# Indoor powered chair for visitors

**Who and why**
- An accessibility contractor fits out museums and exhibition halls, one site at a time. Visitors who tire on foot borrow a chair for a few hours.
- It needs a one-person powered wheelchair, steered by joystick, that looks light and open beside the exhibits.

**Use**
- Rider up to 100 kg; 6 km/h; 2.5 hours of driving on a charge.
- 24 V system, 300 W rated drive.
- Climbs 1:12 ramps up to 10 m long and parks on them at any angle, power off.
- Turns round inside an 1,800 mm circle; crosses door sills up to 20 mm high.
- Hard floors and short carpet, mopped daily, 5 to 35 °C.
- Carries a bag 300 deep, 350 wide and 240 mm high, up to 10 kg.

**Limits**
- At most 1,000 long, 700 wide and 900 mm high.
- At most 45 kg, for two attendants to lift.
- Seat at least 350 mm wide, its top 450 to 580 mm above the floor.

**Strength, without yielding**
- Armrests to ISO 7176-8: 760 N on each, 15° outward, 50 mm from the front.
- 1,000 N on the seat, 1,000 N on the footplate, 500 N on the backrest.

**Safety and interfaces**
- One press stops the chair, whatever its electronics do.
- An attendant can free the wheels by hand and push. Driving is blocked then, and during charging.
- The sites' 28.8 V chargers fit: three-pin XLR plug, third pin for the drive block. They end the charge themselves.

**Volume and cost**
- 20 a year.
- Works cost €7,000 each; all tooling together €10,000.

**Maker**
- A small builder of special vehicles, with its own metal, wood, upholstery and paint shops, and regular suppliers of castings, mouldings, prints, gears, forgings, extrusions, heat treatment and electronics.

## Design

**What the floor and the ramp ask**

I size the drive at 155 kg: the rider, the bag and the full 45 kg allowance. A 1:12 ramp pulls back with 1,521 N x 0.083 = 126 N. Rolling at about 2% adds 30 N. On 200 mm wheels, two driven, that is 156 x 0.1 / 2 = 7.8 N m a wheel. At 6 km/h a wheel turns at 16.7 rad/s, so each side needs 130 W, and two 150 W motors fit the 300 W rating.

The turning circle decides the layout. With steered front wheels on a 673 mm wheelbase and 45° of lock at the inner wheel, the outer footplate corner sweeps about 2,650 mm. That fails. Driving the two rear wheels separately lets the chair pivot between them. The farthest point, the outer edge of a front fender, is then 789 mm away, so the circle is 1,578 mm.

The front wheels must now move sideways. A 150 mm castor with 40 mm of trail sweeps a circle of 230 mm. Inside a 700 mm width, one each side leaves 240 mm for both feet. Behind the footplate, the castor pivots would sit so far back that a person standing on the plate tips the chair. I use fixed wheels with rollers round the rim, and the footplate keeps 402 mm at the toes and 341 between the struts. Each wheel has two rows of twelve rollers, half a pitch apart, so one is always on the floor.

The rear axle lies 258 mm behind the middle of the seat. On the ramp, a mass centre 750 mm up shifts its load line by 62 mm, which alone needs no anti-tip wheels. Pulling away at the peak of 24 N m a wheel does: with a 50 kg rider and no bag, 95 kg in all, 480 N x 0.75 m = 360 N m tips the chair back, against 932 N x 0.25 m = 233 N m. So two 50 mm anti-tip wheels sit 200 mm behind the axle, 25 mm above the floor. That clears a 20 mm sill, and leaves 8 mm at the foot of a 1:12 ramp. They touch after 7° of tilt. Even on the ramp the mass centre then lies 290 mm ahead of their contact, so the chair rests on them, and the driven tyres lose their grip as they lift. A start at full power on the ramp is still to be tested.

Their arms are 10 mm aluminium plate, 50 mm deep where they are welded to the axle tube. With all 155 kg on the two, each sees 760 N x 161 mm / 4,170 mm³ = 29 MPa.

**A drive that can also be pushed**

A direct hub motor has no gears, but its brake must hold the whole wheel torque. A worm gear motor resists being pushed. I choose two spur stages, 15:75 and 15:57, 19:1 together. The motor's 0.5 N m becomes 0.5 x 19 x 0.9 = 8.55 N m at the wheel. I list the drive at 7 N m continuous and 24 peak. A 10 m climb takes six seconds, well inside the peak rating, and a thermistor guards the winding.

A spring-applied brake of 1.1 N m on the motor shaft gives 20.9 N m at the wheel. A red lever frees it, and a microswitch then blocks driving.

Motor, brake and gearbox form one cartridge, whose motor and brake slide into an 80 mm axle tube, leaving the space ahead free for the battery. The gear shafts are 16MnCr5, hobbed, case-hardened and ground. The wheel hub is bell-shaped and reaches back over the gearbox nose, so the tyre's middle lies 8 mm from the nearer of two 6004 bearings. I estimate 4.1 kN on that bearing in a hard turn under braking, against a static rating of 5.0. That is close, and goes on the test list.

**An open frame under 45 kg**

The chassis is welded from 6061 box tube, 45 x 25 x 3. I estimate it at 5.9 kg with its footplate structure and the anti-tip arms. The same sections in steel would add over 11 kg and break the mass limit.

A central seat column would stand in the bag space. Two loops of 20 mm aluminium plate carry the seat at its sides instead. Laser cutting needs no tool, and a router rounds their edges. They leave 392 mm between them and 275 mm above the shelf.

The footplate is a folded pan on two 40 x 20 x 3 box beams. With 1,000 N across its front edge, about 111 mm beyond the struts' hold on the beams, the two beams see 111,000 / 3,778 = 29 MPa even without the pan's help. Beside a weld I allow 96. A front corner lies outside the near beam, which then takes 1.14 times the load: 111,000 x 1.14 / 1,889 = 67 MPa. Beams 30 mm wide would see 86, and the axle nuts just below leave no room for taller ones. The pods' screws pass through holes at the beams' mid-height.

**Armrests with nothing under their fronts**

A front upright would make the armrests easy, but it closes the open side. I hang both from a post behind the seat, and the link rods pay for it. At the edge of the back plate, 760 N gives 734 N x 305 mm = 224 N m of torsion and 111 N m of bending. An 18 x 5.5 tube has a section modulus of 559 mm³: 199 MPa bending, 200 MPa shear, 399 MPa combined. S355 yields at 355 and 6061 at about 240, so both fail. 42CrMo4, hardened and tempered after welding, yields at 900 or more.

With both armrests loaded, the post takes 2 x 734 N x 332.5 mm = 488 N m. At its cross holes this means about 225 MPa. Aluminium would leave almost no margin, so the post is S355, 45 x 25 x 3, held at the seat frame and in a socket below.

**Covers and tooling money**

Fenders, pods, armrest shells and armrest caps come to ten handed shapes. Even at €3,000 a mould they would cost three times the tooling budget. I have them printed in PA12 and painted. The roller is one small shape needed 960 times a year, so it earns a mould: polyurethane over a turned acetal bush. The ABS footplate cover is formed over a single tool. Seat board and shelf are routed plywood.

**Current, leads and the stop**

A bought 25.6 V, 15 Ah lithium iron phosphate pack holds 384 Wh, or 154 W for 2.5 hours. Level driving takes 30 N x 1.67 m/s = 50 W at the wheels, and the released brakes take 20 W. The pack, both motor drivers, relay and fuses sit in a closed, gasketed tray under the shelf, away from mop water.

The stop button itself carries the current of both brakes, the relay coil and the controllers. Pressing it sets the brakes without any help from firmware.

The drive leads run inside the axle tube. The joystick lead runs through the right link rod, the backrest and the post. The charging socket sits on the back of the post, 430 mm up. These leads end in six keyed, sealed plugs on the tray's rear wall, and none crosses a moving joint.

**Putting it together**

The weldments are painted first, and the arm frame is hardened before painting. Post, shelf and loops go on. The drives, built on the bench, slide in from the sides, followed by wheels and fenders. Then come the seat frame, arm frame, backrest and armrests. The tray is wired and closed on the bench, lifted under the sills on four screws and plugged in. The seat goes on last. For service, the tray comes down the same way.

**Check against the brief**

- Size: met, 989 x 624 x 808 mm, over the footplate and the anti-tip wheels, the wheel discs and the joystick ball.
- Mass: met by estimate. My budget was 35 kg; the groups add up to 40 kg before cables. To be weighed.
- Seat: met, 390 mm wide, 521 mm high. It is only 316 mm deep, which long-legged riders will notice.
- Bag: met, 392 mm wide, 272 mm high at the lowest place and about 335 mm deep; the shelf is rated at 100 N.
- Payload on the drive, 24 V and 300 W: met by calculation, with 130 W at each wheel on the ramp, which takes 144 of its motor's 150 through the gears. Speed: not shown yet. 6 km/h asks about 3,020 rpm of the motors, and 150 W at 0.5 N m means 2,865, so their speed at light load on 24 V must be confirmed. 2.5 hours: to be tested.
- Ramp climb: met for 10 m. Continuous climbing at full load exceeds the listed 7 N m.
- Parking: met by calculation on a dry 1:12 ramp; a freshly mopped one is to be tested. Standing across it, 126 N acts some 250 mm ahead of the rear axle, which the 504 mm track turns into 63 N a tyre. Askew, one tyre holds up to 89 N, against 209 from its brake, and needs a friction of about 0.4, which a dry floor gives. On a steeper slope, say 10°, and askew, the uphill tyre can skid, since the front rollers take no side force.
- Turning circle: met, 1,578 mm.
- Sills: the lowest covers and the anti-tip wheels clear the floor by 25 mm; the climb is to be tested, head-on only. From rest it is missed at full load: about 1,050 N on an edge 60 mm ahead of the rear axle asks 63 N m, and the two wheels peak at 48. Either the drive gets more peak torque, or the run-up needed has to be worked out.
- Floors: the small rollers suit hard floors and short pile, nothing rougher. Mop water and 5 to 35 °C: to be tested.
- Armrests: rods and post met for yield by calculation, with 399 MPa against 900 in the rods and 225 against 355 in the post. The printed shells, which take the load first, are still to be calculated. I estimate nearly 20 mm of droop at full load. Fatigue is unproved, so the first frame is proof-loaded and cycled.
- Footplate: beams met by calculation, 29 MPa with the load spread across the front edge and 67 with all of it on one front corner, where I allow 96; the corner is still to be tested. The ABS cover reaches 30 mm past the pan's side there, and needs metal under it or a sum of its own. A person at the very edge doesn't tip the empty chair: 1,000 N x 91 mm = 91 N m about the front axle, against an estimated 170. Axles 50 mm further back would leave 141 N m against 150, which is too close. Seat and backrest: to be tested.
- Charger: met, a three-pin XLR socket leads to the battery through its own fuse.
- Stop, release and charging block: built into the wiring; the blocks also need the controllers' firmware, which is separate work. To be tested.
- Cost: not costed; the €7,000 a chair and the €10,000 for tooling both need quotes before release. Printed covers, laser-cut loops and bought motors, brakes and battery serve it.

design.py (build123d, millimetres) builds the pieces and their assembly, and ends with product, the parts list, where each made piece names the folder of its shop programs. Its other words: bodies: what moves as one, the first standing still; joins: how the copies of a body hold; joints: a tree, each at 0 in the pose drawn; stops: copies that meet at the end of a range; couples: gears, screws, belts and cables; followers: pushed along until they touch; rolls: how it runs on the floor; cables: drawn only; order: each copy with the way it comes from, and how far; show: about six seconds of the product at work; along: threaded on before the wire is fixed; seat: steadied by a rider; carries: the load of its use; yearly: how many are made in a year; spec: the ratings, loads, sizes and flows of such a product; drives: what moves each axis; tools: tool points with their payload. Part 1 of 4:

FILE: design.py
"""Personal mobility chair: two geared hub drives behind, two roller-rim wheels in front, a joystick on the right armrest.

x runs forward and y to the rider's left. A name that ends in _AT is a distance from the chair's middle plane.
"""

import functools
from math import acos, atan2, cos, degrees, hypot, pi, radians, sin, sqrt, tan

from build123d import *


SIDES = RIGHT, LEFT = -1, 1
PITCH = {3: 0.5, 4: 0.7, 5: 0.8, 6: 1, 8: 1.25, 10: 1.5, 12: 1.75}
CLEAR = {3: 3.4, 4: 4.5, 5: 5.5, 6: 6.6, 8: 9, 10: 10.5, 12: 12.4}
SINK = {3: 6.72, 4: 8.96, 10: 22.4}  # countersinks for ISO 10642
TAPPING, PILOT, HEAD_ROOM = 3.9, 3.1, 8.5  # thread-forming screw, its hole and its counterbore
WASHER_M8, WASHER_M12, THICK_WASHER = (8.4, 16, 1.6), (13, 24, 2.5), (8.4, 21, 4)
LEAD = 0.5  # lead-in chamfer
PRESS, SLIP = 0.02, 0.02
RELIEF = 3  # a folded flange ends so many thicknesses short of the corner
SKIN = 2.5  # wall of the printed covers

# Axles
REAR_X, REAR_D, REAR_AT = -258, 200, 252
FRONT_X, FRONT_D, FRONT_AT = 415, 150, 224.5
REAR_Z, FRONT_Z = REAR_D / 2, FRONT_D / 2

# Chassis
TUBE_W, TUBE_H, TUBE_WALL, TUBE_R = 25, 45, 3, 2
FRAME_AT = 196
FRAME_MID, FRAME_IN = FRAME_AT - TUBE_W / 2, FRAME_AT - TUBE_W
RAIL_TOP, RAIL_FRONT, SLOPE = 188, 221, 27
RAIL_Z = RAIL_TOP - TUBE_H / 2
REAR_STRUT_L = (RAIL_Z - REAR_Z) / sin(radians(SLOPE))
RAIL_REAR = REAR_X + REAR_STRUT_L * cos(radians(SLOPE))
RAIL_L = RAIL_FRONT - RAIL_REAR
KNUCKLE_X = RAIL_REAR - TUBE_H / 2 * tan(radians(SLOPE / 2))  # where the rail's top meets the rear strut's
BOSS_ON_STRUT = Vector(FRONT_X - RAIL_FRONT, FRONT_Z - RAIL_Z).rotate(Axis.Z, SLOPE)
FRONT_STRUT_L, TOE_CUT = 238, -20
FENDER_SCREW_ON_STRUT, POD_SCREW_ON_STRUT = (187, 0), (120, -10)
BOSS_D, BOSS_HOLE, BOSS_FROM, BOSS_L, NOSE_D, NOSE_L = 22, 22.25, 168, 37, 17, 8
AXLE_TUBE_D, AXLE_TUBE_WALL, AXLE_TUBE_AT = 80, 2.5, 208
LEVER_DIP, LEVER_SWING, LEVER_SLOT, DRAIN_D = 35, 30, (28.3, 10), 4
SHUTTER_W, SHUTTER_ARC, SHUTTER_T, SHUTTER_GAP = 24, 43, 2, 0.3  # it covers the lever's slot over the whole swing
GROMMET_AT, GROMMET_HOLE, PLUG_SLOT = 50, 10, (40, 20)  # a drive's plugs pass the slot
LEADS = {"motor": 6, "hall": 3.5, "brake": 3.5, "armrest": 4, "charge": 5}  # diameters
GROMMET_BORES = {"motor": 11.5, "hall": -1, "brake": -11}  # outboard of the slot's middle
FLANGE_D, FLANGE_BORE, FLANGE_T, FLANGE_AT = 112, 74, 8, 206
MOUNT_R, MOUNT_ANGLES = 48, (75, 135, 225, 285)
SILL_T, SILL_L, SILL_R, SILL_THREAD = 12, 390, 3, 8.5
REAR_SILL_W, REAR_SILL_X, FRONT_SILL_W, FRONT_SILL_X = 75, -160.5, 40, 154.5
GUSSET_T, GUSSET_L, GUSSET_TIP, GUSSET_AT = 6, 55, 10, FRAME_IN + TUBE_R  # gussets carry the rear sill where it overhangs the struts
BRACKET_T, BRACKET_H, BRACKET_L, BRACKET_BOLTS, BRACKET_BOLT_Z, WELD_BEVEL = 6, 25, 190, (-75, -25, 25, 75), 132, 4.5
TIP_AXLE, TIP_ARM_T, TIP_ARM_R, TIP_WHEEL, TIP_SLEEVE = (-200, -50), 10, (28, 14), (12.2, 50, 20), (8.4, 12, 20.5)  # anti-tip wheels, from the rear axle

# Footplate
FOOT_X, FOOT_L, FOOT_W, FOOT_H, FOOT_TOP = 213, 293, 402, 30, 118
FOOT_R, FOOT_EDGE, FOOT_WALL, FOOT_DRAFT, FOOT_NOTCH = 36, 5, 3, 3, 159
PAN_T, PAN_L, PAN_H, PAN_X = 3, 276, 24, 359
PAN_W, PAN_TOP = 2 * FRAME_IN, FOOT_TOP - FOOT_WALL
FOOT_TUBE, FOOT_BEAM_X, CROSS_X = (40, 20, 3, 3), (230, 488), 400  # width, height, wall and corner of the tubes under the pan
FOOT_BEAM_AT, FOOT_TUBE_Z = PAN_W / 2 - PAN_T - FOOT_TUBE[0] / 2, PAN_TOP - PAN_T - FOOT_TUBE[1] / 2

# Loops: half the outline as (x, height, corner radius), from the middle of the lower edge
LOOP_X, LOOP_Z, LOOP_T, LOOP_BAND, LOOP_EDGE = 7, 118, 20, 30, 4
LOOP_HALF = [(163, 0, 92), (226, 292, 200), (196, 396, 62)]
BAR_Z, BAR_H, BAR_TIP, BAR_ROOT = 258, 50, 33, 6
LOOP_THREAD = 14

# Seat
SEAT_L, SEAT_W, SEAT_Z, SEAT_R = 316, 390, 500, 9
SEAT_BOARD_T, FOAM_T, COVER_T, COVER_WRAP = 12, 8, 1, 20
SEAT_TOP = SEAT_Z + SEAT_BOARD_T + FOAM_T + COVER_T
BEARER_X, BEARER_L, SEAT_SCREW = (-140.5, 107.5), 2 * (FRAME_AT - BRACKET_T), (12, 140)
SPACER_BORE, SPACER_D, SOCKET_SPACER = 8.4, 12, (6.2, 8)  # spacers that keep the bolts from crushing the tubes
SEAT_HOLES, SHELF_SCREW_HOLES = (7.5, 12), (5.5, 9)  # wide enough for a weldment's error, and the way in for the screw's head
CHEEK_X, CHEEK_L, CHEEK_H, CHEEK_BOLTS, CHEEK_BOLT_Z = -16.5, 293, 28, (-70, 0, 70), 492
SHELF_L, SHELF_W, SHELF_X, SHELF_EDGE = 256, 390, 5.75, 2
T_NUT, T_NUT_FLANGE, SHELF_INSERT, SHELF_PILOT, SHELF_SCREW_X = (7.5, 9), (19, 1.5), (6, 8), (6.1, 9.5), (-100, 112)  # diameters and depths
PANEL_W, PANEL_Z, PANEL_T = 388, 240, 3
PANEL_SCREWS = [(-160, SEAT_Z - TUBE_W / 2), (160, SEAT_Z - TUBE_W / 2), (0, 262)]

# Post and backrest
POST_FACE, POST_Z, POST_TOP = -166, RAIL_TOP + SILL_T, 744
POST_X = POST_FACE - TUBE_W / 2
SOCKET_W, SOCKET_H, SOCKET_WALL, SOCKET_L = 30, 50, 2, 38
POST_CABLE_Y, POST_SLOT, POST_SLOT_Z, SILL_CABLE_D = -14.5, (16, 8), 713, 24  # a plug passes the sill's hole beside the other lead
POST_THREAD = 4  # the post's walls are tapped for the rear panel and the socket housing
XLR_Z, XLR_D, XLR_L, XLR_SCREWS = 430, 24, 19, [(9.5, 12), (-9.5, -12)]  # D-size XLR
XLR_BOX, XLR_BOX_DEEP, XLR_WALL, XLR_EARS = (36, 42, 5), 34, 3, 56
CLAMP_H, CLAMP_T, SHEAR_PIN = 56, 12, (10.6, 13, 32)  # light spring pins to ISO 13337 round the bolts take the twist of a push on one armrest
BACK_Z, BACK_W, BACK_H, BACK_REAR, BACK_FRONT, BACK_EDGE = 720, 288, 76, -9, 28, 6
COLLAR_D, COLLAR_TIP, COLLAR_L = 24, 22, 11
PLATE_W, PLATE_H, PLATE_T, PLATE_BOLTS, PLATE_SCREWS = 240, 68, 8, (-22, 10), (210, 48)
CABLE_WINDOW, CABLE_WINDOW_AT = (16, 16, 6), (-17, -3)
BACK_RIB_Y, BACK_RIB_GAP, BACK_COUNTERBORE = 38, 10, 6
ROD_D, ROD_WALL = 18, 5.5
ROD_BEND, ROD_Z, ROD_AT = 65, 726, 243
ROD_FROM, ROD_LEG, LINER, LINER_OUT = 45, 57, (6, 6.8), 12
DOG_POINT, DOG_HOLE, DOG_FROM_TIP = (4, 3), 4.1, 11  # a dog point in the rod's wall keeps the armrest from rolling and from pulling off
ROD_SINK = 2  # each rod lies so deep in a notch of the back plate, and is welded along both its edges
ROD_NOTCH = 2 * sqrt(ROD_SINK * (ROD_D - ROD_SINK))
ROD_X = POST_FACE + PLATE_T + ROD_D / 2 - ROD_SINK
ROD_RUN = ROD_AT - ROD_BEND - ROD_FROM

# Armrests, from the lower rear corner
ARM_X, ARM_Z, ARM_AT, ARM_W, ARM_EDGE, CAP_L = -96, 694, 250, 48, 7, 16
ARM_OUTLINE = [(0, 0, 22), (300, 0, 30), (303, 71, 20), (0, 65, 10)]
CORE_T, CORE_Y, TOWER_X, TOWER_TOP, PEDESTAL, PROP_TOP = 20, ROD_AT - ARM_AT, (18, 76), 57, 22, 62
CORE_L, CORE_WEB, PROP_X, CAP_FLOOR, CAP_POCKET, CAP_POCKET_AT = 290, 22, (184, 204), 3, (44, 13, 4), (35, 12)
PAD_X, PAD_PLAY, PAD_LUG = (TOWER_X[1], 255), 0.2, 4.5  # the shell's roof is solid over the core's prop, and a lug bears on the prop's inner side
CORE_OUTLINE = [(TOWER_X[0], SKIN, 6), (CORE_L - 22, SKIN, 15), (CORE_L, 15, 3), (CORE_L, PEDESTAL, 2), (PROP_X[1], PEDESTAL, 8), (PROP_X[1], PROP_TOP, 4), (PROP_X[0], PROP_TOP, 4),
                (PROP_X[0], CORE_WEB, 8), (TOWER_X[1], CORE_WEB, 8), (TOWER_X[1], TOWER_TOP, 4), (TOWER_X[0], TOWER_TOP, 3)]
ROD_HEIGHT, ROD_SEAT = ROD_Z - ARM_Z, ROD_X + ROD_BEND + ROD_LEG - ARM_X - TOWER_X[0]
ROD_HOLE, CAP_HOLE, CORE_BORE, CORE_THREAD, BOARD_THREAD = ROD_D + 0.25, ROD_D + 2.5, 8, 9, 6.5
CORE_BOSS_T, CORE_BOSS_H = 25, 15  # the core is thicker along the rod's seat
SET_SCREW_X, SET_SCREW_L, SHELL_SCREWS, CAP_SCREW, STICK_PLATE_SCREWS = 48, 16, (110, 215), 49, (236, 250)
DOG_X, DOG_COUNTERBORE = TOWER_X[0] + ROD_SEAT - DOG_FROM_TIP, 7
LAMP_X, LAMP_PITCH, LAMP_Z, LAMP_D = 34, 20, 12, 5
STICK_X, BALL_Z, BALL_D = 275, 94, 40
PIVOT_Z, STEM_D, STEM_HOLE, STICK_HOLES, STICK_PLATE_T, STICK_SWING = 53, 8, 22.5, 24, 4, 20
STICK_PLATE_SIZE, STICK_PLATE_X = (63, 34), -15.5
STOP_X, STOP_Z, STOP_D, STOP_TRAVEL = 150, 42, 16, 2.5
HATCH_X, HATCH_H, HATCH_R, HATCH_LEDGE, HATCH_TONGUE, HATCH_THREAD = (110, 206), 34, 5, 2, (3, 20), 11  # in the right armrest's inner face
HATCH_SCREWS = [(sum(PROP_X) / 2, STOP_Z + hand * 8) for hand in SIDES]
ARM_BOARD, ARM_BOARD_AT, BOARD_T, BOARD_GAP = (64, 52), (56, 32), 1.6, 5
ARM_BOARD_HOLES = [(-27, -11), (14, -11), (14, 14)]
ARM_PORTS = {"bus": (25.5, 17), "stick": (25.5, 3), "stop": (25.5, -8)}

# Gearing: module, teeth, profile shift, face width
MOTOR_PINION, LAY_GEAR, LAY_PINION, OUTPUT_GEAR = (0.8, 15, 0.3, 10), (0.8, 75, -0.3, 8), (1, 15, 0.3, 16), (1, 57, -0.3, 13)
BACKLASH = 0.06
CENTRES = LAY_GEAR[0] * (MOTOR_PINION[1] + LAY_GEAR[1]) / 2
FIRST_STAGE, SECOND_STAGE = LAY_GEAR[1] / MOTOR_PINION[1], OUTPUT_GEAR[1] / LAY_PINION[1]
B608, B6001, B6004, B6900, B6902 = (8, 22, 7), (12, 28, 8), (20, 42, 12), (10, 22, 6), (15, 28, 7)
SEAT_608, SEAT_6001, SEAT_6004 = (outside - PRESS / 2 for _, outside, _ in (B608, B6001, B6004))  # K7; the shafts' k5 seats are drawn at size
SLIP_608, SLIP_6900, SLIP_6902 = (outside + SLIP for _, outside, _ in (B608, B6900, B6902))  # G6: each bearing of rotor and layshaft has one ring that slides
WAVE_WASHER, WAVE_ROOM = (16, 21.8, 0.2), 1  # one preloads the rotor's bearings, and one the layshaft's
RACE_RELIEF, LAY_RELIEF = 24, 18  # the bores behind the shoulders for the outer rings

# Gearbox
HOUSING_AT, BASE_T, HOUSING_H, SPIGOT_L, BASE_R, BASE_NOSE_R = FLANGE_AT + FLANGE_T, 10, 21, 10, 56, 47
CAVITY_R, CASE_R, LUG_R, LUG_OUT = 32, 38, 4.5, 41.5
CASE_SCREWS = [(x + LUG_OUT * cos(radians(a)), LUG_OUT * sin(radians(a))) for x, a in ((CENTRES, 55), (0, 105), (0, 180), (0, 255), (CENTRES, 305))]
DOWELS, DOWEL_D, DOWEL_L, DOWEL_DEEP, DOWEL_PLAY = [(26, LUG_OUT), (26, -LUG_OUT)], 4, 12, 7, 0.03
CASE_THREAD, CAN_THREAD = 10, 7
CORD, GROOVE_R, GROOVE_W, GROOVE_DEEP = 1.5, 35, 2, 1.15
COVER_AT, COVER_FLANGE, COVER_BODY, COVER_H, COVER_ROOM = HOUSING_AT + HOUSING_H, 8, 27, 55.5, 15
COVER_R, COVER_ROOM_R, COVER_NOSE_D = (35, 17), (31, 13), 50
LAY_SEAT_Z, CLIP_Z, CLIP_GROOVE, SLEEVE_D, SLEEVE_L, SEAL = 16, 19, (44.5, 1.85), 26, 7, (26, 34, 4)  # groove to DIN 472
OUTER_BEARING_Z = CLIP_Z + B6004[2] + SLEEVE_L

# Motor and brake
STATOR_D, STACK_L, END_TURNS, ROTOR_D, ROTOR_BORE, STACK_AT = 60, 25, 6, 33, 16, 172
CAN_D, CAN_AT, CAN_FLOOR, CAN_CHAMBER, CAN_SCREWS = 73.4, 152, 9, 57, (60, 180, 300)
CAN_RECESS, CAN_LEAD_R, CAN_LEADS, LEAD_SLEEVE = (65, 6), 28, {"motor": 0, "hall": -30}, 1  # the leads run straight through the floor to the winding, in rubber sleeves
CAN_L, SPIGOT_D = HOUSING_AT - CAN_AT, STATOR_D - 0.04
HALL_ARC, HALL_SENSORS = (-100, -20), (-90, -60, -30)
BRAKE_D, BRAKE_L, BRAKE_SCREW_R, BRAKE_SCREWS, BRAKE_COUNTERBORE, RING_W, RING_D = 47, 30, 19, (60, 180, 300), 6, 10, 54
BRAKE_AT = CAN_AT - BRAKE_L
LEVER_AT = BRAKE_AT + RING_W / 2
SWITCH, SWITCH_R, SWITCH_SCREWS, SWITCH_TRAVEL, CAM_R, CAM_ANGLE = (6.5, 18.5, 5.3), 18.75, 13, 1, 24.5, 22
SHAFT_AT, SHAFT_FLAT, FLAT_L, BOND_GAP = 136, 3.3, 17, 0.02
LAY_AT, OUTPUT_AT, HEXAGON, HEXAGON_L, END_THREAD = HOUSING_AT + BASE_T - B608[2], COVER_AT + 0.5, 17, 6.5, 20.5
HEXAGON_PLAY = 0.1
LAY_SEAT_D, KEY, KEY_L, KEY_DEEP, KEY_Z = 12, 4, 7, 2.5, 11.3  # key to DIN 6885


def tip_d(gear):
    module, teeth, shift, _ = gear
    return module * (teeth + 2 + 2 * shift)


# Shafts as (diameter, length) from the inboard end
ROTOR_STEPS = [(8, 19), (B6900[0], B6900[2]), (13, 11), (ROTOR_BORE - 2 * BOND_GAP, STACK_L), (19, 7), (B6902[0], B6902[2]), (10, 13), (tip_d(MOTOR_PINION), MOTOR_PINION[3])]
LAY_STEPS = [(B608[0], B608[2]), (LAY_SEAT_D + PRESS, LAY_GEAR[3] + 1), (tip_d(LAY_PINION), LAY_PINION[3]), (LAY_SEAT_D, 2), (B608[0] - SLIP, B608[2])]
OUTPUT_STEPS = [(tip_d(OUTPUT_GEAR), OUTPUT_GEAR[3]), (SLEEVE_D, 5.5), (B6004[0], 41.5), (19.2, HEXAGON_L)]

# Rear wheel
TYRE_W, TYRE_SEAT_D, TYRE_SEAT_W, LIP_D, LIP_T = 38, 160, 30, 170, 4
RIM_BORE, RIM_PILOT, RIM_WEB, RIM_SCREW_R, RIM_SCREWS = 152, 124, 8, 69, 6
TYRE_STRETCH = 1.2, 0.8  # on the radius, and squeezed at each lip
RIM_AT, HUB_AT = REAR_AT - TYRE_SEAT_W / 2 - LIP_T, REAR_AT + TYRE_SEAT_W / 2
BELL_D, BELL_BORE, BELL_DEEP, HUB_L, HUB_END_D = 62, 54, 25, 35.5, 36
HUB_PILOT, HUB_PILOT_L, HUB_WASHER_D, HUB_WASHER_T = B6004[0] + 0.03, 4, 34, 6.5  # the hub is centred on the shaft's ground seat, and driven by its hexagon

# Rear fender, from its inboard edge; the dome's rows are (height, radius, swell toward DOME_WAY)
REAR_FENDER_AT, REAR_FENDER_R, REAR_FENDER_W, REAR_FENDER_EDGE, REAR_FENDER_LIP, REAR_FENDER_ARC = 227, 107, 49, 11, 4.5, (-37, 159)
DOME_BLEND = 8
DOME_ROWS, DOME_WAY, DOME_SPREAD = [(36, 69, 34), (46, 69, 33), (56, 69, 26), (65, 68, 17), (73, 65, 9), (79, 60, 4), (83, 53, 1), (85, 44, 0)], 57, 80
FENDER_SCREW_R, FENDER_SCREWS, FENDER_PLATE_T = 98, (5, 61, 117), 3
DISC_D, DISC_T = 76, 2
PORT_D, PORT_L, BARB, BARBS, BARB_START = 68, 10, 0.8, 3, 115
PRY_W, PRY_DEEP, PRY_REACH = 8, 2, 3.5  # a notch under each disc's lower edge

# Front fender and pod, from the axle
FRONT_FENDER_R, FRONT_FENDER_W, FRONT_FENDER_EDGE = 80, 45, 9
FRONT_FENDER_CUT = [(-90, -16), (14, -16), (22, 6), (90, 16), (90, 90), (-90, 90)]
POD_AT, POD_W, POD_R, POD_TAIL, POD_TAIL_R, POD_EDGE = 239, 44, 64, (-105, 60), 54, 22
POD_CLEARANCE, POD_FLAT_EDGE = 25, 3.5  # the underside is flat, to pass over a threshold
POD_SCREWS = [(23 * cos(radians(a)), 23 * sin(radians(a))) for a in (70, 160)]
STUD_D, STUD_L, INSERT_D, PILLAR_D = 10, 8, 5, 14

# Front wheel: two rows of rollers, half a pitch apart, so that one is always on the floor
ROLLERS, ROW_AT, ROLLER_D, ROLLER_L, ROLLER_EDGE, PIN_D, PIN_L = 12, 9, 18, 20.6, 1, 4, 28  # so many in each row, and the rows so far from the wheel's middle
BUSH_D, BUSH_BORE, BUSH_GROOVE = 10, 4.2, (8.4, 4.15)
ROLLER_R, STAGGER = (FRONT_D - ROLLER_D) / 2, 180 / ROLLERS
FRONT_HUB_D, BARREL_D, BARREL_PLAY, BAY_FLOOR, BAY_W, BAY_DEEP, BAY_R, PIN_SLOT = 142, 38, 0.06, 55, 22, 12, 3.2, (31, 4.1)
WHEEL_PLATE_T, WHEEL_SCREW_R, WHEEL_SCREWS, WHEEL_THREAD = 4, 50, 4, 9
STAR_T = 2 * ROW_AT + PIN_D
FRONT_HUB_T, BEARING_SPAN = STAR_T + 2 * WHEEL_PLATE_T, 23
SPACER_L, HUB_GROOVE = BEARING_SPAN - 2 * B6001[2], (29.4, 1.3)  # grooves to DIN 472

# Tray, a closed box, and what it holds, from the middle of its underside
TRAY_X, TRAY_L, TRAY_W, TRAY_H, TRAY_T, TRAY_END, TRAY_SIDE_T, TRAY_SIDE_OUT = 5, 246, 320, 70, 3, 28, 6, 4
LID_T, GASKET_L, GASKET_W, GASKET_T, LID_SPACER = 2, 268, 10, 3, (5.3, 10, 2)  # the spacers leave the foam squeezed by a third
TRAY_Z = RAIL_TOP - LID_T - LID_SPACER[2] - TRAY_H
TRAY_SCREWS = (280, 220)
BATTERY, BATTERY_X, BATTERY_SCREWS = (140, 244, 58), 46, (100, 266)
DRIVER_BOARD, DRIVER_AT, DRIVER_HOLES, STANDOFF = (80, 100), (-73, 95), (70, 90), 10
DRIVER_PORTS = {"supply": (15, -42), "motor": (31, 10), "brake": (-4, 45), "hall": (-20, 45), "bus": (-35.5, -7), "link": (-35.5, -22), "relay": (-35.5, 28), "dump": (25.5, 44)}
BATTERY_STUDS, STUD_OUT = [(-8, 41), (11, 50)], 5  # plus and minus
RELAY_AT, RELAY_SCREWS, RELAY_TABS, RELAY_H = (-66, 28), 48, 16, 32
FUSE_AT, FUSE_SCREWS, FUSE_STUDS, FUSE_H, FUSE_ROWS = (-66, -18), 56, 30, 23, {"main": 10, "charge": -6, "key": -15}
RESISTOR_AT, RESISTOR, RESISTOR_SCREWS, RESISTOR_FOOT, RESISTOR_TERMINALS = (10, 40), (38, 25, 12), 30, 2, 12.8  # SOT-227
SOCKETS_Y, SOCKETS_Z = {"motor": (-85, 85), "signal": (-50, 50), "armrest": (-13,), "charge": (13,)}, 46
SOCKET_THREAD, SOCKET_NOSE, SOCKET_FLANGE, SOCKET_BACK, PLUG_D, PLUG_L = (16, 1.5, 10), (14, 1, 10), (20, 2), 14, 19, 36  # threads as diameter, pitch and length
VENT_Y, VENT_CAP = 130, (20, 8)


# ---------------------------------------------------------------- sketches and features that several pieces share

def outline(corners):
    """A closed outline through (x, y) or (x, y, corner radius)."""
    with BuildSketch() as shape:
        with BuildLine():
            Polyline(*[corner[:2] for corner in corners], close=True)
        make_face()
        for x, y, radius in (corner for corner in corners if len(corner) > 2 and corner[2]):
            fillet(shape.vertices().sort_by_distance((x, y, 0))[0], radius)
    return Face(shape.face().outer_wire()) if shape.face().normal_at().Z > 0 else -shape.face()


def section(corners):
    """Half a section through (radius, z), to be revolved about Z."""
    return Plane.XZ * outline(corners)


def polar(radius, angle):
    return radius * cos(radians(angle)), radius * sin(radians(angle))


def corners_of(size, x=0, y=0):
    return [(x + i * size[0] / 2, y + j * size[1] / 2) for i in SIDES for j in SIDES]


def aim(point, way):
    """A place at point whose Z looks along way."""
    return Location(Plane(origin=point, z_dir=way))


def belt(first_r, second, second_r):
    """The outline that wraps a circle at the origin and a second one."""
    toward = degrees(atan2(second[1], second[0]))
    spread = degrees(acos((first_r - second_r) / hypot(*second)))
    near = [Vector(polar(first_r, toward + a)) for a in (spread, 180, -spread)]
    far = [Vector(second) + Vector(polar(second_r, toward + a)) for a in (-spread, 0, spread)]
    with BuildSketch() as shape:
        with BuildLine():
            ThreePointArc(*near)
            Line(near[2], far[0])
            ThreePointArc(*far)
            Line(far[2], near[0])
        make_face()
    return shape.sketch


def sector(radius, start, end):
    with BuildSketch() as shape:
        with BuildLine():
            CenterArc((0, 0), radius, start, end - start)
            Polyline(polar(radius, end), (0, 0), polar(radius, start))
        make_face()
    return shape.sketch


def hexagon(flats):
    with BuildSketch() as shape:
        RegularPolygon(flats / 2, 6, major_radius=False)
    return shape.sketch


def stepped(steps):
    """A shaft's (radius, z) corners; every step up has its lead-in."""
    corners, z = [(0, 0)], 0
    for k, (d, length) in enumerate(steps):
        rises, falls = k == 0 or steps[k - 1][0] < d, k == len(steps) - 1 or steps[k + 1][0] < d
        corners += [(d / 2 - 0.3, z), (d / 2, z + 0.3)] if rises else [(d / 2, z)]
        z += length
        corners += [(d / 2, z - 0.3), (d / 2 - 0.3, z)] if falls else [(d / 2, z)]
    return corners + [(0, z)]


def step_z(steps, k):
    return sum(length for _, length in steps[:k])


def undercuts(steps):
    """The round relief at each shoulder of a shaft, as (radius of its floor, z, width)."""
    for k in range(1, len(steps)):
        before, after = steps[k - 1][0], steps[k][0]
        width = 1 if abs(after - before) < 12 else 2
        if abs(after - before) > 1.5:
            yield min(before, after) / 2 - 0.35 * width, step_z(steps, k) + (width if after < before else -width) / 2, width


def shaft_section(steps):
    with BuildSketch(Plane.XZ) as half:
        add(outline(stepped(steps)))
        for floor, z, width in undercuts(steps):
            with Locations((floor + width, z)):
                SlotOverall(2 * width, width, mode=Mode.SUBTRACT)
    return half.sketch


def ring(bore, outside, height, lead=0.3):
    """The (radius, z) corners of a ring with broken edges."""
    a, b = bore / 2, outside / 2
    return [(a + lead, 0), (b - lead, 0), (b, lead), (b, height - lead), (b - lead, height), (a + lead, height), (a, height - lead), (a, lead)]


def tooth_gaps(gear):
    """The gaps between involute teeth of 20 degrees; a tooth lies on +X."""
    module, teeth, shift, _ = gear
    pitch_r, angle = module * teeth / 2, radians(20)
    base_r, root_r, tip_r = pitch_r * cos(angle), pitch_r - module * (1.25 - shift), tip_d(gear) / 2 + 0.1
    involute = lambda r: tan(acos(min(base_r / r, 1))) - acos(min(base_r / r, 1))
    half_gap = lambda r: degrees(pi / teeth - (module * (pi / 2 + 2 * shift * tan(angle)) - BACKLASH) / (2 * pitch_r) - involute(pitch_r) + involute(r))
    foot_r = max(base_r, root_r + 0.25 * module)
    with BuildSketch() as gaps:
        Circle(tip_r + 1)
        with BuildLine():
            for middle in ((k + 0.5) * 360 / teeth for k in range(teeth)):
                at = lambda r, share: polar(r, middle + share * half_gap(r))
                ThreePointArc(at(tip_r, -1), at((foot_r + tip_r) / 2, -1), at(foot_r, -1))
                Polyline(at(foot_r, -1), at(root_r, -0.6), at(root_r, 0.6), at(foot_r, 1))
                ThreePointArc(at(foot_r, 1), at((foot_r + tip_r) / 2, 1), at(tip_r, 1))
                Line(at(tip_r, 1), polar(tip_r, middle + 360 / teeth - half_gap(tip_r)))
        make_face(mode=Mode.SUBTRACT)
    return gaps.sketch


def box_section(width, height, wall, radius=TUBE_R):
    with BuildSketch() as shape:
        RectangleRounded(width, height, radius)
        Rectangle(width - 2 * wall, height - 2 * wall, mode=Mode.SUBTRACT)
    return shape.sketch


def mitred(start, end, start_bevel, end_bevel):
    """A frame tube's side view, with its two saw cuts."""
    return Plane.XZ * outline([(x + hand * TUBE_H * tan(radians(bevel)), hand * TUBE_H)
                               for x, bevel, hand in ((start, start_bevel, -1), (end, end_bevel, -1), (end, end_bevel, 1), (start, start_bevel, 1))])


def folded(span, height, thickness, flange=0):
    """The section of a channel, or with flanges of a hat, bent at an inside radius of one thickness."""
    a, t = span / 2, thickness
    rim = [(a, height - t, t), (a + flange, height - t), (a + flange, height), (a - t, height, 2 * t)] if flange else [(a, height), (a - t, height)]
    half = [(a, 0, 2 * t), *rim, (a - t, t, t)]
    return outline(half + [(-x, *rest) for x, *rest in reversed(half)])


def tapped(size, depth):
    """A blind tapped hole at each current location."""
    Hole(size / 2, depth)
    Hole((size - PITCH[size]) / 2, depth + 2 * PITCH[size])


def drilled(diameter, depth):
    """A blind hole that ends in the drill's point, at each current location."""
    Hole(diameter / 2, depth)
    with Locations((0, 0, -depth)):
        Cone(0, diameter / 2, 0.3 * diameter, align=(Align.CENTER, Align.CENTER, Align.MAX), mode=Mode.SUBTRACT)


def seat_bore(diameter, depth):
    """A bore with a lead-in at each current location."""
    Hole(diameter / 2, depth)
    Cone(diameter / 2, diameter / 2 + LEAD, LEAD, align=(Align.CENTER, Align.CENTER, Align.MAX), mode=Mode.SUBTRACT)


def post(diameter, height, mode=Mode.ADD):
    """A round boss that stands on each current location."""
    Cylinder(diameter / 2, height, align=(Align.CENTER, Align.CENTER, Align.MIN), mode=mode)


def block(x, y, z, mode=Mode.ADD):
    """A box between the limits given on each axis."""
    with Locations((x[0], y[0], z[0])):
        Box(x[1] - x[0], y[1] - y[0], z[1] - z[0], align=Align.MIN, mode=mode)


# ---------------------------------------------------------------- chassis

def make_side_rail():
    with BuildPart() as rail:
        extrude(Plane.YZ * box_section(TUBE_W, TUBE_H, TUBE_WALL), RAIL_L + TUBE_H, both=True)
        extrude(mitred(0, RAIL_L, -SLOPE / 2, SLOPE / 2), TUBE_W, both=True, mode=Mode.INTERSECT)
        with Locations(*[aim((x - RAIL_REAR, 0, -TUBE_H / 2), (0, 0, -1)) for x in SHELF_SCREW_X]):
            CounterBoreHole(SHELF_SCREW_HOLES[0] / 2, SHELF_SCREW_HOLES[1] / 2, 2 * TUBE_WALL)
    return rail.part


def make_front_strut():
    with BuildPart() as strut:
        extrude(Plane.YZ * box_section(TUBE_W, TUBE_H, TUBE_WALL), FRONT_STRUT_L + TUBE_H, both=True)
        extrude(mitred(0, FRONT_STRUT_L, -SLOPE / 2, -TOE_CUT), TUBE_W, both=True, mode=Mode.INTERSECT)
        with Locations(Plane.XZ):
            with Locations(BOSS_ON_STRUT):
                Hole(BOSS_HOLE / 2)
            with Locations(FENDER_SCREW_ON_STRUT, POD_SCREW_ON_STRUT):
                Hole(CLEAR[4] / 2)
    return strut.part


def from_axle(on_strut):
    """A place on the front strut, seen from the front axle."""
    return (Vector(on_strut) - BOSS_ON_STRUT).rotate(Axis.Z, -SLOPE)


FENDER_SCREW, POD_SCREW = from_axle(FENDER_SCREW_ON_STRUT), from_axle(POD_SCREW_ON_STRUT)


def make_rear_strut():
    with BuildPart() as strut:
        extrude(Plane.YZ * box_section(TUBE_W, TUBE_H, TUBE_WALL), REAR_STRUT_L + TUBE_H)
        extrude(mitred(0, REAR_STRUT_L, 0, SLOPE / 2), TUBE_W, both=True, mode=Mode.INTERSECT)
        with Locations(Plane.XZ):
            Hole(AXLE_TUBE_D / 2)
    return strut.part


def plug_slots():
    with BuildSketch(Plane.YZ) as slots:
        with Locations((0, -GROMMET_AT), (0, GROMMET_AT)):
            SlotOverall(*PLUG_SLOT, rotation=90)
    return slots.sketch


def lever_slots():
    with BuildSketch(Plane.YZ) as slots:
        with Locations((0, -LEVER_AT), (0, LEVER_AT)):
            SlotOverall(*LEVER_SLOT)
    return slots.sketch


DRAIN = aim(polar(AXLE_TUBE_D / 2, -90 - LEVER_DIP), polar(1, -90 - LEVER_DIP))


def make_axle_tube():
    with BuildPart() as tube:
        with BuildSketch():
            Circle(AXLE_TUBE_D / 2)
            Circle(AXLE_TUBE_D / 2 - AXLE_TUBE_WALL, mode=Mode.SUBTRACT)
        extrude(amount=AXLE_TUBE_AT, both=True)
        extrude(lever_slots(), -AXLE_TUBE_D, mode=Mode.SUBTRACT)
        extrude(plug_slots(), AXLE_TUBE_D, mode=Mode.SUBTRACT)
        with Locations(DRAIN):
            Hole(DRAIN_D / 2, 2 * AXLE_TUBE_WALL)
    return tube.part


FLANGE_PROFILE = [(AXLE_TUBE_D / 2 + 0.2, 0), (FLANGE_D / 2 - LEAD, 0), (FLANGE_D / 2, LEAD), (FLANGE_D / 2, FLANGE_T - LEAD), (FLANGE_D / 2 - LEAD, FLANGE_T),
                  (FLANGE_BORE / 2 + LEAD, FLANGE_T), (FLANGE_BORE / 2, FLANGE_T - LEAD), (FLANGE_BORE / 2, AXLE_TUBE_AT - FLANGE_AT), (AXLE_TUBE_D / 2 + 0.2, AXLE_TUBE_AT - FLANGE_AT)]
MOUNT_HOLES = [polar(MOUNT_R, a) for a in MOUNT_ANGLES]


def make_drive_flange():
    with BuildPart() as flange:
        revolve(section(FLANGE_PROFILE), Axis.Z)
        with Locations(*MOUNT_HOLES):
            Hole(6 / 2)
    return flange.part


def make_tip_arm():
    with BuildPart() as bar:
        with BuildSketch():
            add(belt(TIP_ARM_R[0], TIP_AXLE, TIP_ARM_R[1]))
            Circle(AXLE_TUBE_D / 2, mode=Mode.SUBTRACT)
            with Locations(TIP_AXLE):
                Circle(CLEAR[8] / 2, mode=Mode.SUBTRACT)
        extrude(amount=TIP_ARM_T)
    return bar.part


BOSS_PROFILE = ring(CLEAR[12], BOSS_D, BOSS_L, LEAD)


def make_axle_boss():
    with BuildPart() as boss:
        revolve(section(BOSS_PROFILE), Axis.Z)
    return boss.part


def sill_screws(sill_x):
    return [(x - sill_x, y, -SILL_T / 2) for x, y in corners_of(TRAY_SCREWS, TRAY_X) if x * sill_x > 0]


def make_front_sill():
    with BuildPart() as sill:
        with BuildSketch(Plane.XZ):
            RectangleRounded(FRONT_SILL_W, SILL_T, SILL_R)
        extrude(amount=SILL_L / 2, both=True)
        with Locations(*[aim(at, (0, 0, -1)) for at in sill_screws(FRONT_SILL_X)]):
            tapped(5, SILL_THREAD)
    return sill.part


def make_rear_sill():
    with BuildPart() as sill:
        with BuildSketch(Plane.XZ):
            RectangleRounded(REAR_SILL_W, SILL_T, SILL_R)
        extrude(amount=SILL_L / 2, both=True)
        with Locations(*[aim(at, (0, 0, -1)) for at in sill_screws(REAR_SILL_X)]):
            tapped(5, SILL_THREAD)
        with Locations((POST_X - REAR_SILL_X, 0)):
            Hole(SILL_CABLE_D / 2)
    return sill.part


def make_sill_gusset():
    with BuildPart() as gusset:
        fall = tan(radians(SLOPE))
        extrude(outline([(-GUSSET_TIP, 0), (-GUSSET_L, 0), (-GUSSET_L, -GUSSET_L * fall), (-GUSSET_TIP, -GUSSET_TIP * fall)]), GUSSET_T)
    return gusset.part


def make_post_socket():
    with BuildPart() as socket:
        extrude(box_section(SOCKET_W, SOCKET_H, SOCKET_WALL), SOCKET_L)
        with Locations(aim((0, 0, SOCKET_L / 2), (0, 1, 0))):
            Hole(CLEAR[6] / 2)
    return socket.part


def make_loop_bracket():
    with BuildPart() as bracket:
        with BuildSketch():
            add(outline([(-BRACKET_L / 2, -BRACKET_H, 10), (BRACKET_L / 2, -BRACKET_H, 10), (BRACKET_L / 2, 0), (-BRACKET_L / 2, 0)]))
            with Locations(*[(x, BRACKET_BOLT_Z - (RAIL_TOP - TUBE_H)) for x in BRACKET_BOLTS]):
                Circle(CLEAR[8] / 2, mode=Mode.SUBTRACT)
        extrude(amount=BRACKET_T)
        chamfer(bracket.edges().group_by(Axis.Y)[-1].sort_by(Axis.Z)[-1], WELD_BEVEL)  # the weld is dressed flush for the loop
    return bracket.part


PAN_SCREW = FRONT_X + POD_SCREW.X - PAN_X, PAN_TOP - FRONT_Z - POD_SCREW.Y


def make_footplate_pan():
    with BuildPart() as pan:
        extrude(Plane.XZ * folded(PAN_L, PAN_H, PAN_T), PAN_W / 2 - RELIEF * PAN_T, both=True)
        extrude(Plane.YZ * folded(PAN_W, PAN_H, PAN_T), PAN_L / 2 - RELIEF * PAN_T, both=True)
        with Locations(Plane.XZ * Pos(PAN_SCREW)):
            Hole(CLEAR[5] / 2)
    return pan.part


def make_foot_beam():
    with BuildPart() as tube:
        extrude(Plane.YZ * box_section(*FOOT_TUBE), FOOT_BEAM_X[1] - FOOT_BEAM_X[0])
        with Locations(Plane.XZ * Pos(FRONT_X + POD_SCREW.X - FOOT_BEAM_X[0], FRONT_Z + POD_SCREW.Y - FOOT_TUBE_Z, 0)):  # way for the pod's screw
            Hole(HEAD_ROOM / 2)
    return tube.part


def make_foot_cross_tube():
    with BuildPart() as tube:
        extrude(Plane.XZ * box_section(*FOOT_TUBE), FOOT_BEAM_AT - FOOT_TUBE[0] / 2, both=True)
    return tube.part


def footplate_form(inset):
    """The footplate's outside, or what lies so far within it."""
    lean = (FOOT_H - inset) * tan(radians(FOOT_DRAFT))
    with BuildPart() as form:
        for z, less in ((0, inset), (FOOT_H - inset, inset + lean)):
            with BuildSketch(Plane.XY.offset(z)):
                add(outline([(x, hand * (FOOT_W / 2 - less), r - less) for x, hand, r in ((less, -1, 12), (FOOT_L - less, -1, FOOT_R), (FOOT_L - less, 1, FOOT_R), (less, 1, 12))]))
        loft(ruled=True)
        fillet(form.edges().group_by(Axis.Z)[-1], FOOT_EDGE + 1 - inset)
    return form.part


def footplate_notches():
    with BuildSketch() as notches:
        for hand in SIDES:
            add(outline([(-10, hand * (FRAME_IN - 0.5)), (FOOT_NOTCH, hand * (FRAME_IN - 0.5), 3.5), (FOOT_NOTCH, hand * (FOOT_W / 2 + 10)), (-10, hand * (FOOT_W / 2 + 10))]))
    return notches.sketch


def make_footplate_cover():
    with BuildPart() as cover:
        add(footplate_form(0))
        add(footplate_form(FOOT_WALL), mode=Mode.SUBTRACT)
        extrude(footplate_notches(), 2 * FOOT_H, both=True, mode=Mode.SUBTRACT)
    return cover.part


# ---------------------------------------------------------------- loops, seat and shelf

LOOP_BOLTS = [(x, BRACKET_BOLT_Z - LOOP_Z) for x in BRACKET_BOLTS] + [(CHEEK_X + x - LOOP_X, CHEEK_BOLT_Z - LOOP_Z) for x in CHEEK_BOLTS]


def loop_outline():
    outside = outline(LOOP_HALF + [(-x, z, r) for x, z, r in reversed(LOOP_HALF)])
    with BuildSketch() as window:
        offset(outside, -LOOP_BAND)
        with Locations((BAR_TIP - LOOP_HALF[1][0], BAR_Z)):
            SlotOverall(2 * LOOP_HALF[1][0], BAR_H, mode=Mode.SUBTRACT)
        fillet([v for v in window.vertices() if v.X < 0 and abs(abs(v.Y - BAR_Z) - BAR_H / 2) < 0.01], BAR_ROOT)
    with BuildSketch() as band:
        add(outside)
        add(window.sketch, mode=Mode.SUBTRACT)
    return band.sketch


@functools.cache
def make_right_loop():
    with BuildPart() as loop:
        extrude(loop_outline(), LOOP_T, dir=(0, 0, 1))
        fillet(loop.edges().group_by(Axis.Z)[0] + loop.edges().group_by(Axis.Z)[-1], LOOP_EDGE)
        with Locations(*[aim(at, (0, 0, -1)) for at in LOOP_BOLTS]):
            tapped(8, LOOP_THREAD)
    return loop.part


def mirrored(piece, plane):
    with BuildPart() as other:
        mirror(piece, plane)
    return other.part


def make_left_loop():
    return mirrored(make_right_loop(), Plane.XY)


SPACER_HOLE, SOCKET_SPACER_HOLE = SPACER_D + 0.5, SOCKET_SPACER[1] + 0.2


def seat_bearer():
    with BuildPart() as bearer:
        extrude(Plane.XZ * box_section(TUBE_H, TUBE_W, TUBE_WALL), BEARER_L / 2, both=True)
        with Locations(*[aim((SEAT_SCREW[0], hand * SEAT_SCREW[1], -TUBE_W / 2), (0, 0, -1)) for hand in SIDES]):
            CounterBoreHole(SEAT_HOLES[0] / 2, SEAT_HOLES[1] / 2, 2 * TUBE_WALL)
    return bearer.part


def make_front_seat_bearer():
    return seat_bearer()


def make_rear_seat_bearer():
    with BuildPart() as bearer:
        add(seat_bearer())
        with Locations(aim((TUBE_H / 2, 0, 0), (1, 0, 0))):
            CounterBoreHole(CLEAR[8] / 2, SPACER_HOLE / 2, 2 * TUBE_WALL)
        with Locations(*[aim((-TUBE_H / 2, y, 0), (-1, 0, 0)) for y, _ in PANEL_SCREWS[:2]]):
            Hole(PILOT / 2, 2 * TUBE_WALL)
    return bearer.part


def make_seat_cheek():
    with BuildPart() as cheek:
        with BuildSketch():
            with Locations((0, -CHEEK_H / 2)):
                RectangleRounded(CHEEK_L, CHEEK_H, 3)
            with Locations(*[(x, CHEEK_BOLT_Z - SEAT_Z) for x in CHEEK_BOLTS]):
                Circle(CLEAR[8] / 2, mode=Mode.SUBTRACT)
        extrude(amount=BRACKET_T)
    return cheek.part


SEAT_SCREWS = [(x + SEAT_SCREW[0], hand * SEAT_SCREW[1]) for x in BEARER_X for hand in SIDES]


def seat_plan(inset):
    with BuildSketch() as plan:
        RectangleRounded(SEAT_L - 2 * inset, SEAT_W - 2 * inset, max(SEAT_R - inset, 4))
    return plan.sketch


def make_seat_board():
    with BuildPart() as seat:
        extrude(seat_plan(COVER_WRAP + 1), COVER_T)
        extrude(Plane.XY.offset(COVER_T) * seat_plan(COVER_T), SEAT_BOARD_T - COVER_T)
        with Locations(*[(x, y, SEAT_BOARD_T) for x, y in SEAT_SCREWS]):
            CounterBoreHole(T_NUT[0] / 2, T_NUT_FLANGE[0] / 2 + 0.5, T_NUT_FLANGE[1])
    return seat.part


def make_seat_foam():
    with BuildPart() as foam:
        extrude(seat_plan(COVER_T), FOAM_T)
    return foam.part


def seat_form(inset):
    with BuildPart() as form:
        extrude(Plane.XY.offset(inset) * seat_plan(inset), SEAT_TOP - SEAT_Z - 2 * inset)
        fillet(form.edges().group_by(Axis.Z)[-1], 4 - inset)
    return form.part


def make_seat_cover():
    with BuildPart() as cover:
        add(seat_form(0))
        add(seat_form(COVER_T), mode=Mode.SUBTRACT)
        extrude(seat_plan(COVER_WRAP), COVER_T, mode=Mode.SUBTRACT)
    return cover.part


SHELF_HOLES = [(x - SHELF_X, side * FRAME_MID) for x in SHELF_SCREW_X for side in SIDES]


def make_shelf():
    with BuildPart() as shelf:
        with BuildSketch():
            RectangleRounded(SHELF_L, SHELF_W, 3)
        extrude(amount=SILL_T)
        fillet(shelf.edges().group_by(Axis.Z)[-1], SHELF_EDGE)
        with Locations(*[aim(at, (0, 0, -1)) for at in SHELF_HOLES]):
            Hole(SHELF_PILOT[0] / 2, SHELF_PILOT[1])
    return shelf.part


def make_rear_panel():
    with BuildPart() as panel:
        with BuildSketch():
            with Locations((0, (SEAT_Z - PANEL_Z) / 2)):
                RectangleRounded(PANEL_W, SEAT_Z - PANEL_Z, 6)
            with Locations(*[(y, z - PANEL_Z) for y, z in PANEL_SCREWS]):
                Circle(CLEAR[4] / 2, mode=Mode.SUBTRACT)
            with Locations((0, SEAT_Z - TUBE_W / 2 - PANEL_Z)):
                Circle(CLEAR[8] / 2, mode=Mode.SUBTRACT)
        extrude(amount=PANEL_T)
    return panel.part


# ---------------------------------------------------------------- post, backrest and armrests

POST_BOLT, POST_PINS = SEAT_Z - TUBE_W / 2 - POST_Z, [BACK_Z + z - POST_Z for z in PLATE_BOLTS]
XLR_EAR_HOLES = [(0, hand * XLR_EARS / 2) for hand in SIDES]


def post_slot():
    with BuildSketch(Plane.YZ) as slot:
        with Locations((POST_CABLE_Y, POST_SLOT_Z - POST_Z)):
            SlotOverall(*POST_SLOT, rotation=90)
    return slot.sketch

def make_post():
    with BuildPart() as tube:
        extrude(box_section(TUBE_W, TUBE_H, TUBE_WALL), POST_TOP - POST_Z)
        with Locations(aim((0, -TUBE_H / 2, SOCKET_L / 2), (0, -1, 0))):
            CounterBoreHole(CLEAR[6] / 2, SOCKET_SPACER_HOLE / 2, 2 * TUBE_WALL)
        with Locations(aim((-TUBE_W / 2, 0, POST_BOLT), (-1, 0, 0))):
            CounterBoreHole(CLEAR[8] / 2, SPACER_HOLE / 2, 2 * TUBE_WALL)
        with Locations(*[aim((-TUBE_W / 2, 0, z), (-1, 0, 0)) for z in POST_PINS]):
            Hole(SHEAR_PIN[1] / 2)
        with Locations(aim((-TUBE_W / 2, 0, XLR_Z - POST_Z), (-1, 0, 0))):
            Hole(GROMMET_HOLE / 2, 2 * TUBE_WALL)
        with Locations(*[aim((-TUBE_W / 2, y, XLR_Z - POST_Z + z), (-1, 0, 0)) for y, z in XLR_EAR_HOLES]):
            Hole(POST_THREAD / 2, 2 * TUBE_WALL)
        with Locations(aim((TUBE_W / 2, 0, PANEL_SCREWS[2][1] - POST_Z), (1, 0, 0))):
            Hole(POST_THREAD / 2, 2 * TUBE_WALL)
        extrude(post_slot(), TUBE_W, mode=Mode.SUBTRACT)
    return tube.part


def make_socket_housing():
    with BuildPart() as housing:
        with BuildSketch():
            RectangleRounded(*XLR_BOX)
        extrude(amount=XLR_BOX_DEEP)
        fillet(housing.edges().group_by(Axis.Z)[-1], 2)
        with BuildSketch():
            SlotOverall(XLR_EARS + 14, 14, rotation=90)
            with Locations(*XLR_EAR_HOLES):
                Circle(CLEAR[4] / 2, mode=Mode.SUBTRACT)
        extrude(amount=XLR_WALL)
        with BuildSketch():
            RectangleRounded(XLR_BOX[0] - 2 * XLR_WALL, XLR_BOX[1] - 2 * XLR_WALL, XLR_BOX[2] - XLR_WALL)
        extrude(amount=XLR_BOX_DEEP - XLR_WALL, mode=Mode.SUBTRACT)
        Hole(XLR_D / 2)
        with Locations(*XLR_SCREWS):
            Hole(CLEAR[3] / 2)
    return housing.part


def make_clamp_plate():
    with BuildPart() as plate:
        with BuildSketch():
            with Locations((0, sum(PLATE_BOLTS) / 2)):
                RectangleRounded(TUBE_H, CLAMP_H, 3)
        extrude(amount=CLAMP_T)
        with Locations(*[(0, z) for z in PLATE_BOLTS]):
            Hole(8 / 2)
    return plate.part


def rod_shaped(bore, outside, beyond=0):
    with BuildPart() as tube:
        with BuildLine():
            FilletPolyline((-beyond, 0), (ROD_RUN + ROD_BEND, 0), (ROD_RUN + ROD_BEND, ROD_BEND + ROD_LEG + beyond), radius=ROD_BEND)
        with BuildSketch(Plane.YZ.offset(-beyond)):
            Circle(outside / 2)
            Circle(bore / 2, mode=Mode.SUBTRACT)
        sweep()
    return tube.part


ROD_DOG = ROD_RUN + ROD_BEND, ROD_BEND + ROD_LEG - DOG_FROM_TIP


def make_link_rod():
    with BuildPart() as rod:
        add(rod_shaped(ROD_D - 2 * ROD_WALL, ROD_D))
        with Locations(ROD_DOG):
            Hole(DOG_HOLE / 2)
    return rod.part


def make_back_plate():
    with BuildPart() as plate:
        with BuildSketch():
            RectangleRounded(PLATE_W, PLATE_H, 8)
            with Locations(*[(hand * PLATE_W / 2, ROD_Z - BACK_Z) for hand in SIDES]):
                SlotCenterToCenter(PLATE_W - 2 * ROD_FROM, ROD_NOTCH, mode=Mode.SUBTRACT)
            with Locations(CABLE_WINDOW_AT):
                RectangleRounded(*CABLE_WINDOW, mode=Mode.SUBTRACT)
            with Locations(*corners_of(PLATE_SCREWS)):
                Circle(6 / 2, mode=Mode.SUBTRACT)
        extrude(amount=PLATE_T)
        with Locations(*[(0, z) for z in PLATE_BOLTS]):
            Hole(SHEAR_PIN[1] / 2)
    return plate.part


def backrest_form(inset):
    with BuildPart() as form:
        block((inset - BACK_W / 2, BACK_W / 2 - inset), (inset - BACK_H / 2, BACK_H / 2 - inset), (BACK_REAR + inset, BACK_FRONT - inset))
        fillet(form.edges(), BACK_EDGE - inset)
    return form.part


ROD_PLANE = Plane(origin=(0, ROD_Z - BACK_Z, ROD_X - POST_FACE), x_dir=(0, 1, 0), z_dir=(1, 0, 0))
SEAM = Plane.XY.offset(ROD_X - POST_FACE)


@functools.cache
def backrest_skin():
    with BuildPart() as skin:
        add(backrest_form(0))
        for hand in SIDES:
            revolve(ROD_PLANE * section([(0, hand * (BACK_W / 2 - 1)), (COLLAR_D / 2, hand * (BACK_W / 2 - 1)), (COLLAR_TIP / 2, hand * (BACK_W / 2 + COLLAR_L)),
                                         (0, hand * (BACK_W / 2 + COLLAR_L))]), Axis(ROD_PLANE.origin, ROD_PLANE.z_dir))
        add(backrest_form(SKIN), mode=Mode.SUBTRACT)
        with Locations(ROD_PLANE):
            Hole(ROD_D / 2 + 0.6)
    return skin.part


def make_backrest_front_shell():
    with BuildPart() as shell:
        add(backrest_skin())
        split(bisect_by=SEAM, keep=Keep.TOP)
        with Locations(*[(x, y, PLATE_T) for x, y in corners_of(PLATE_SCREWS)]):
            post(9, BACK_FRONT - PLATE_T - 1)
            post(PILOT, 14, Mode.SUBTRACT)
        for x in (-BACK_RIB_Y, BACK_RIB_Y):  # ribs that pass the rider's lean to the plate
            block((x - 1, x + 1), (-PLATE_H / 2, ROD_Z - BACK_Z - BACK_RIB_GAP), (PLATE_T, BACK_FRONT - 1))
            block((x - 1, x + 1), (ROD_Z - BACK_Z + BACK_RIB_GAP, PLATE_H / 2), (PLATE_T, BACK_FRONT - 1))
        block((-TUBE_H / 2, TUBE_H / 2), (-BACK_H / 2, SKIN - BACK_H / 2), (0.5, SEAM.origin.Z))  # tongue that closes the post's notch
    return shell.part


def make_backrest_rear_shell():
    with BuildPart() as shell:
        add(backrest_skin())
        split(bisect_by=SEAM, keep=Keep.BOTTOM)
        with Locations(*[(x, y, BACK_REAR + 1) for x, y in corners_of(PLATE_SCREWS)]):
            post(13, -BACK_REAR - 1)
        with Locations(*[aim((x, y, BACK_REAR), (0, 0, -1)) for x, y in corners_of(PLATE_SCREWS)]):
            CounterBoreHole(CLEAR[4] / 2, HEAD_ROOM / 2, BACK_COUNTERBORE, 2 * BACK_COUNTERBORE)
        block((-TUBE_H / 2 - 0.5, TUBE_H / 2 + 0.5), (-BACK_H, POST_TOP - BACK_Z + 2.5), (BACK_REAR - 1, BACK_FRONT), Mode.SUBTRACT)
    return shell.part


def armrest_form(inset):
    with BuildPart() as form:
        with BuildSketch():
            add(outline(ARM_OUTLINE))
            if inset:
                offset(amount=-inset)
        extrude(amount=ARM_W / 2 - inset, both=True)
        fillet(form.edges().group_by(Axis.Z)[0] + form.edges().group_by(Axis.Z)[-1], ARM_EDGE - inset)
    return form.part


@functools.cache
def armrest_shell():
    """The right shell before its windows; it slides over the core from the front."""
    with BuildPart() as room:
        add(armrest_form(SKIN))
        block(PAD_X, (PROP_TOP + PAD_PLAY, BALL_Z), (-ARM_W, ARM_W), Mode.SUBTRACT)
        block(PROP_X, (PROP_TOP - PAD_LUG, BALL_Z), (-ARM_W, CORE_Y - CORE_T / 2 - PAD_PLAY), Mode.SUBTRACT)
    with BuildPart() as shell:
        add(armrest_form(0))
        add(room.part, mode=Mode.SUBTRACT)
        split(bisect_by=Plane.YZ.offset(CAP_L), keep=Keep.TOP)
        block((CAP_L, ARM_OUTLINE[0][2]), (SKIN, ARM_EDGE), (ARM_EDGE - ARM_W / 2, ARM_W / 2 - ARM_EDGE), Mode.SUBTRACT)  # way in for the core
        with Locations(*[aim((x, 0, CORE_Y), (0, -1, 0)) for x in SHELL_SCREWS]):
            Hole(CLEAR[4] / 2, 2 * SKIN)
    return shell.part


LAMPS = [(LAMP_X + k * LAMP_PITCH, LAMP_Z) for k in range(3)]
INNER_FACE, INNER_WALL = -ARM_W / 2, SKIN - ARM_W / 2


def hatch_outline(more, z):
    with BuildSketch(Plane.XY.offset(z)) as shape:
        with Locations((sum(HATCH_X) / 2, STOP_Z)):
            RectangleRounded(HATCH_X[1] - HATCH_X[0] + 2 * more, HATCH_H + 2 * more, HATCH_R + more)
    return shape.sketch


def make_right_armrest_shell():
    with BuildPart() as shell:
        add(armrest_shell())
        with Locations(aim((STICK_X, BALL_Z, 0), (0, 1, 0))):
            Hole(STEM_HOLE / 2, BALL_Z - PIVOT_Z)
        with Locations(*[(x, y, ARM_W / 2 - 5) for x, y in LAMPS]):
            post(LAMP_D + 4, 3)
            post(LAMP_D - 1, 6, Mode.SUBTRACT)
        extrude(hatch_outline(HATCH_LEDGE, INNER_WALL - 1), 1 + HATCH_LEDGE)
        extrude(hatch_outline(0.3, INNER_FACE), SKIN, mode=Mode.SUBTRACT)
        extrude(hatch_outline(-HATCH_LEDGE, INNER_WALL), HATCH_LEDGE, mode=Mode.SUBTRACT)
        with Locations((HATCH_X[0], STOP_Z, INNER_WALL + HATCH_LEDGE / 2)):  # way for the hatch's tongue
            Box(4 * HATCH_LEDGE, HATCH_TONGUE[1] + 2, HATCH_LEDGE, mode=Mode.SUBTRACT)
    return shell.part


def make_stop_hatch():
    """It carries the stop button, and goes on once the shell is on and the button's lead is plugged in."""
    across = STOP_Z - HATCH_TONGUE[1] / 2, STOP_Z + HATCH_TONGUE[1] / 2
    with BuildPart() as hatch:
        extrude(hatch_outline(0, INNER_FACE), SKIN)
        block((HATCH_X[0] + 1, HATCH_X[0] + 8), across, (INNER_WALL, INNER_WALL + SKIN))
        block((HATCH_X[0] - HATCH_TONGUE[0], HATCH_X[0] + 1), across, (INNER_WALL + 0.2, INNER_WALL + SKIN))
        with Locations(*[(x, y, INNER_WALL) for x, y in HATCH_SCREWS]):
            post(11, CORE_Y - CORE_T / 2 - INNER_WALL)
        with Locations(*[aim((x, y, INNER_FACE), (0, 0, -1)) for x, y in HATCH_SCREWS]):
            CounterSinkHole(CLEAR[4] / 2, SINK[4] / 2, CORE_T, 90)
        with Locations(aim((STOP_X, STOP_Z, INNER_FACE), (0, 0, -1))):
            Hole(STOP_D / 2 + 0.15, 2 * SKIN)
    return hatch.part


def make_left_armrest_shell():
    return mirrored(armrest_shell(), Plane.XY)


@functools.cache
def make_right_armrest_cap():
    with BuildPart() as spigot:
        add(armrest_form(SKIN + 0.3))
        block((CAP_L - 3, TOWER_X[0]), (-10, 80), (-ARM_W, ARM_W), Mode.INTERSECT)
    with BuildPart() as cap:
        add(armrest_form(0))
        split(bisect_by=Plane.YZ.offset(CAP_L), keep=Keep.BOTTOM)
        add(spigot.part)
        with Locations(aim((0, ROD_HEIGHT, CORE_Y), (-1, 0, 0))):
            Hole(CAP_HOLE / 2)
        with Locations(aim((0, CAP_SCREW, CORE_Y), (-1, 0, 0))):
            CounterBoreHole(CLEAR[4] / 2, HEAD_ROOM / 2, TOWER_X[0] - CAP_FLOOR, 2 * CAP_L)
        with BuildSketch(Plane.YZ.offset(TOWER_X[0])):
            with Locations(CAP_POCKET_AT):
                RectangleRounded(*CAP_POCKET)
        extrude(amount=SKIN + 1 - TOWER_X[0], mode=Mode.SUBTRACT)
    return cap.part


def make_left_armrest_cap():
    return mirrored(make_right_armrest_cap(), Plane.XY)


CORE_BOARD_HOLES = [(ARM_BOARD_AT[0] + x, ARM_BOARD_AT[1] + y) for x, y in ARM_BOARD_HOLES]


def core_boss():
    with BuildSketch() as boss:
        with Locations((sum(TOWER_X) / 2, ROD_HEIGHT)):
            Rectangle(TOWER_X[1] - TOWER_X[0], CORE_BOSS_H)
    return boss.sketch
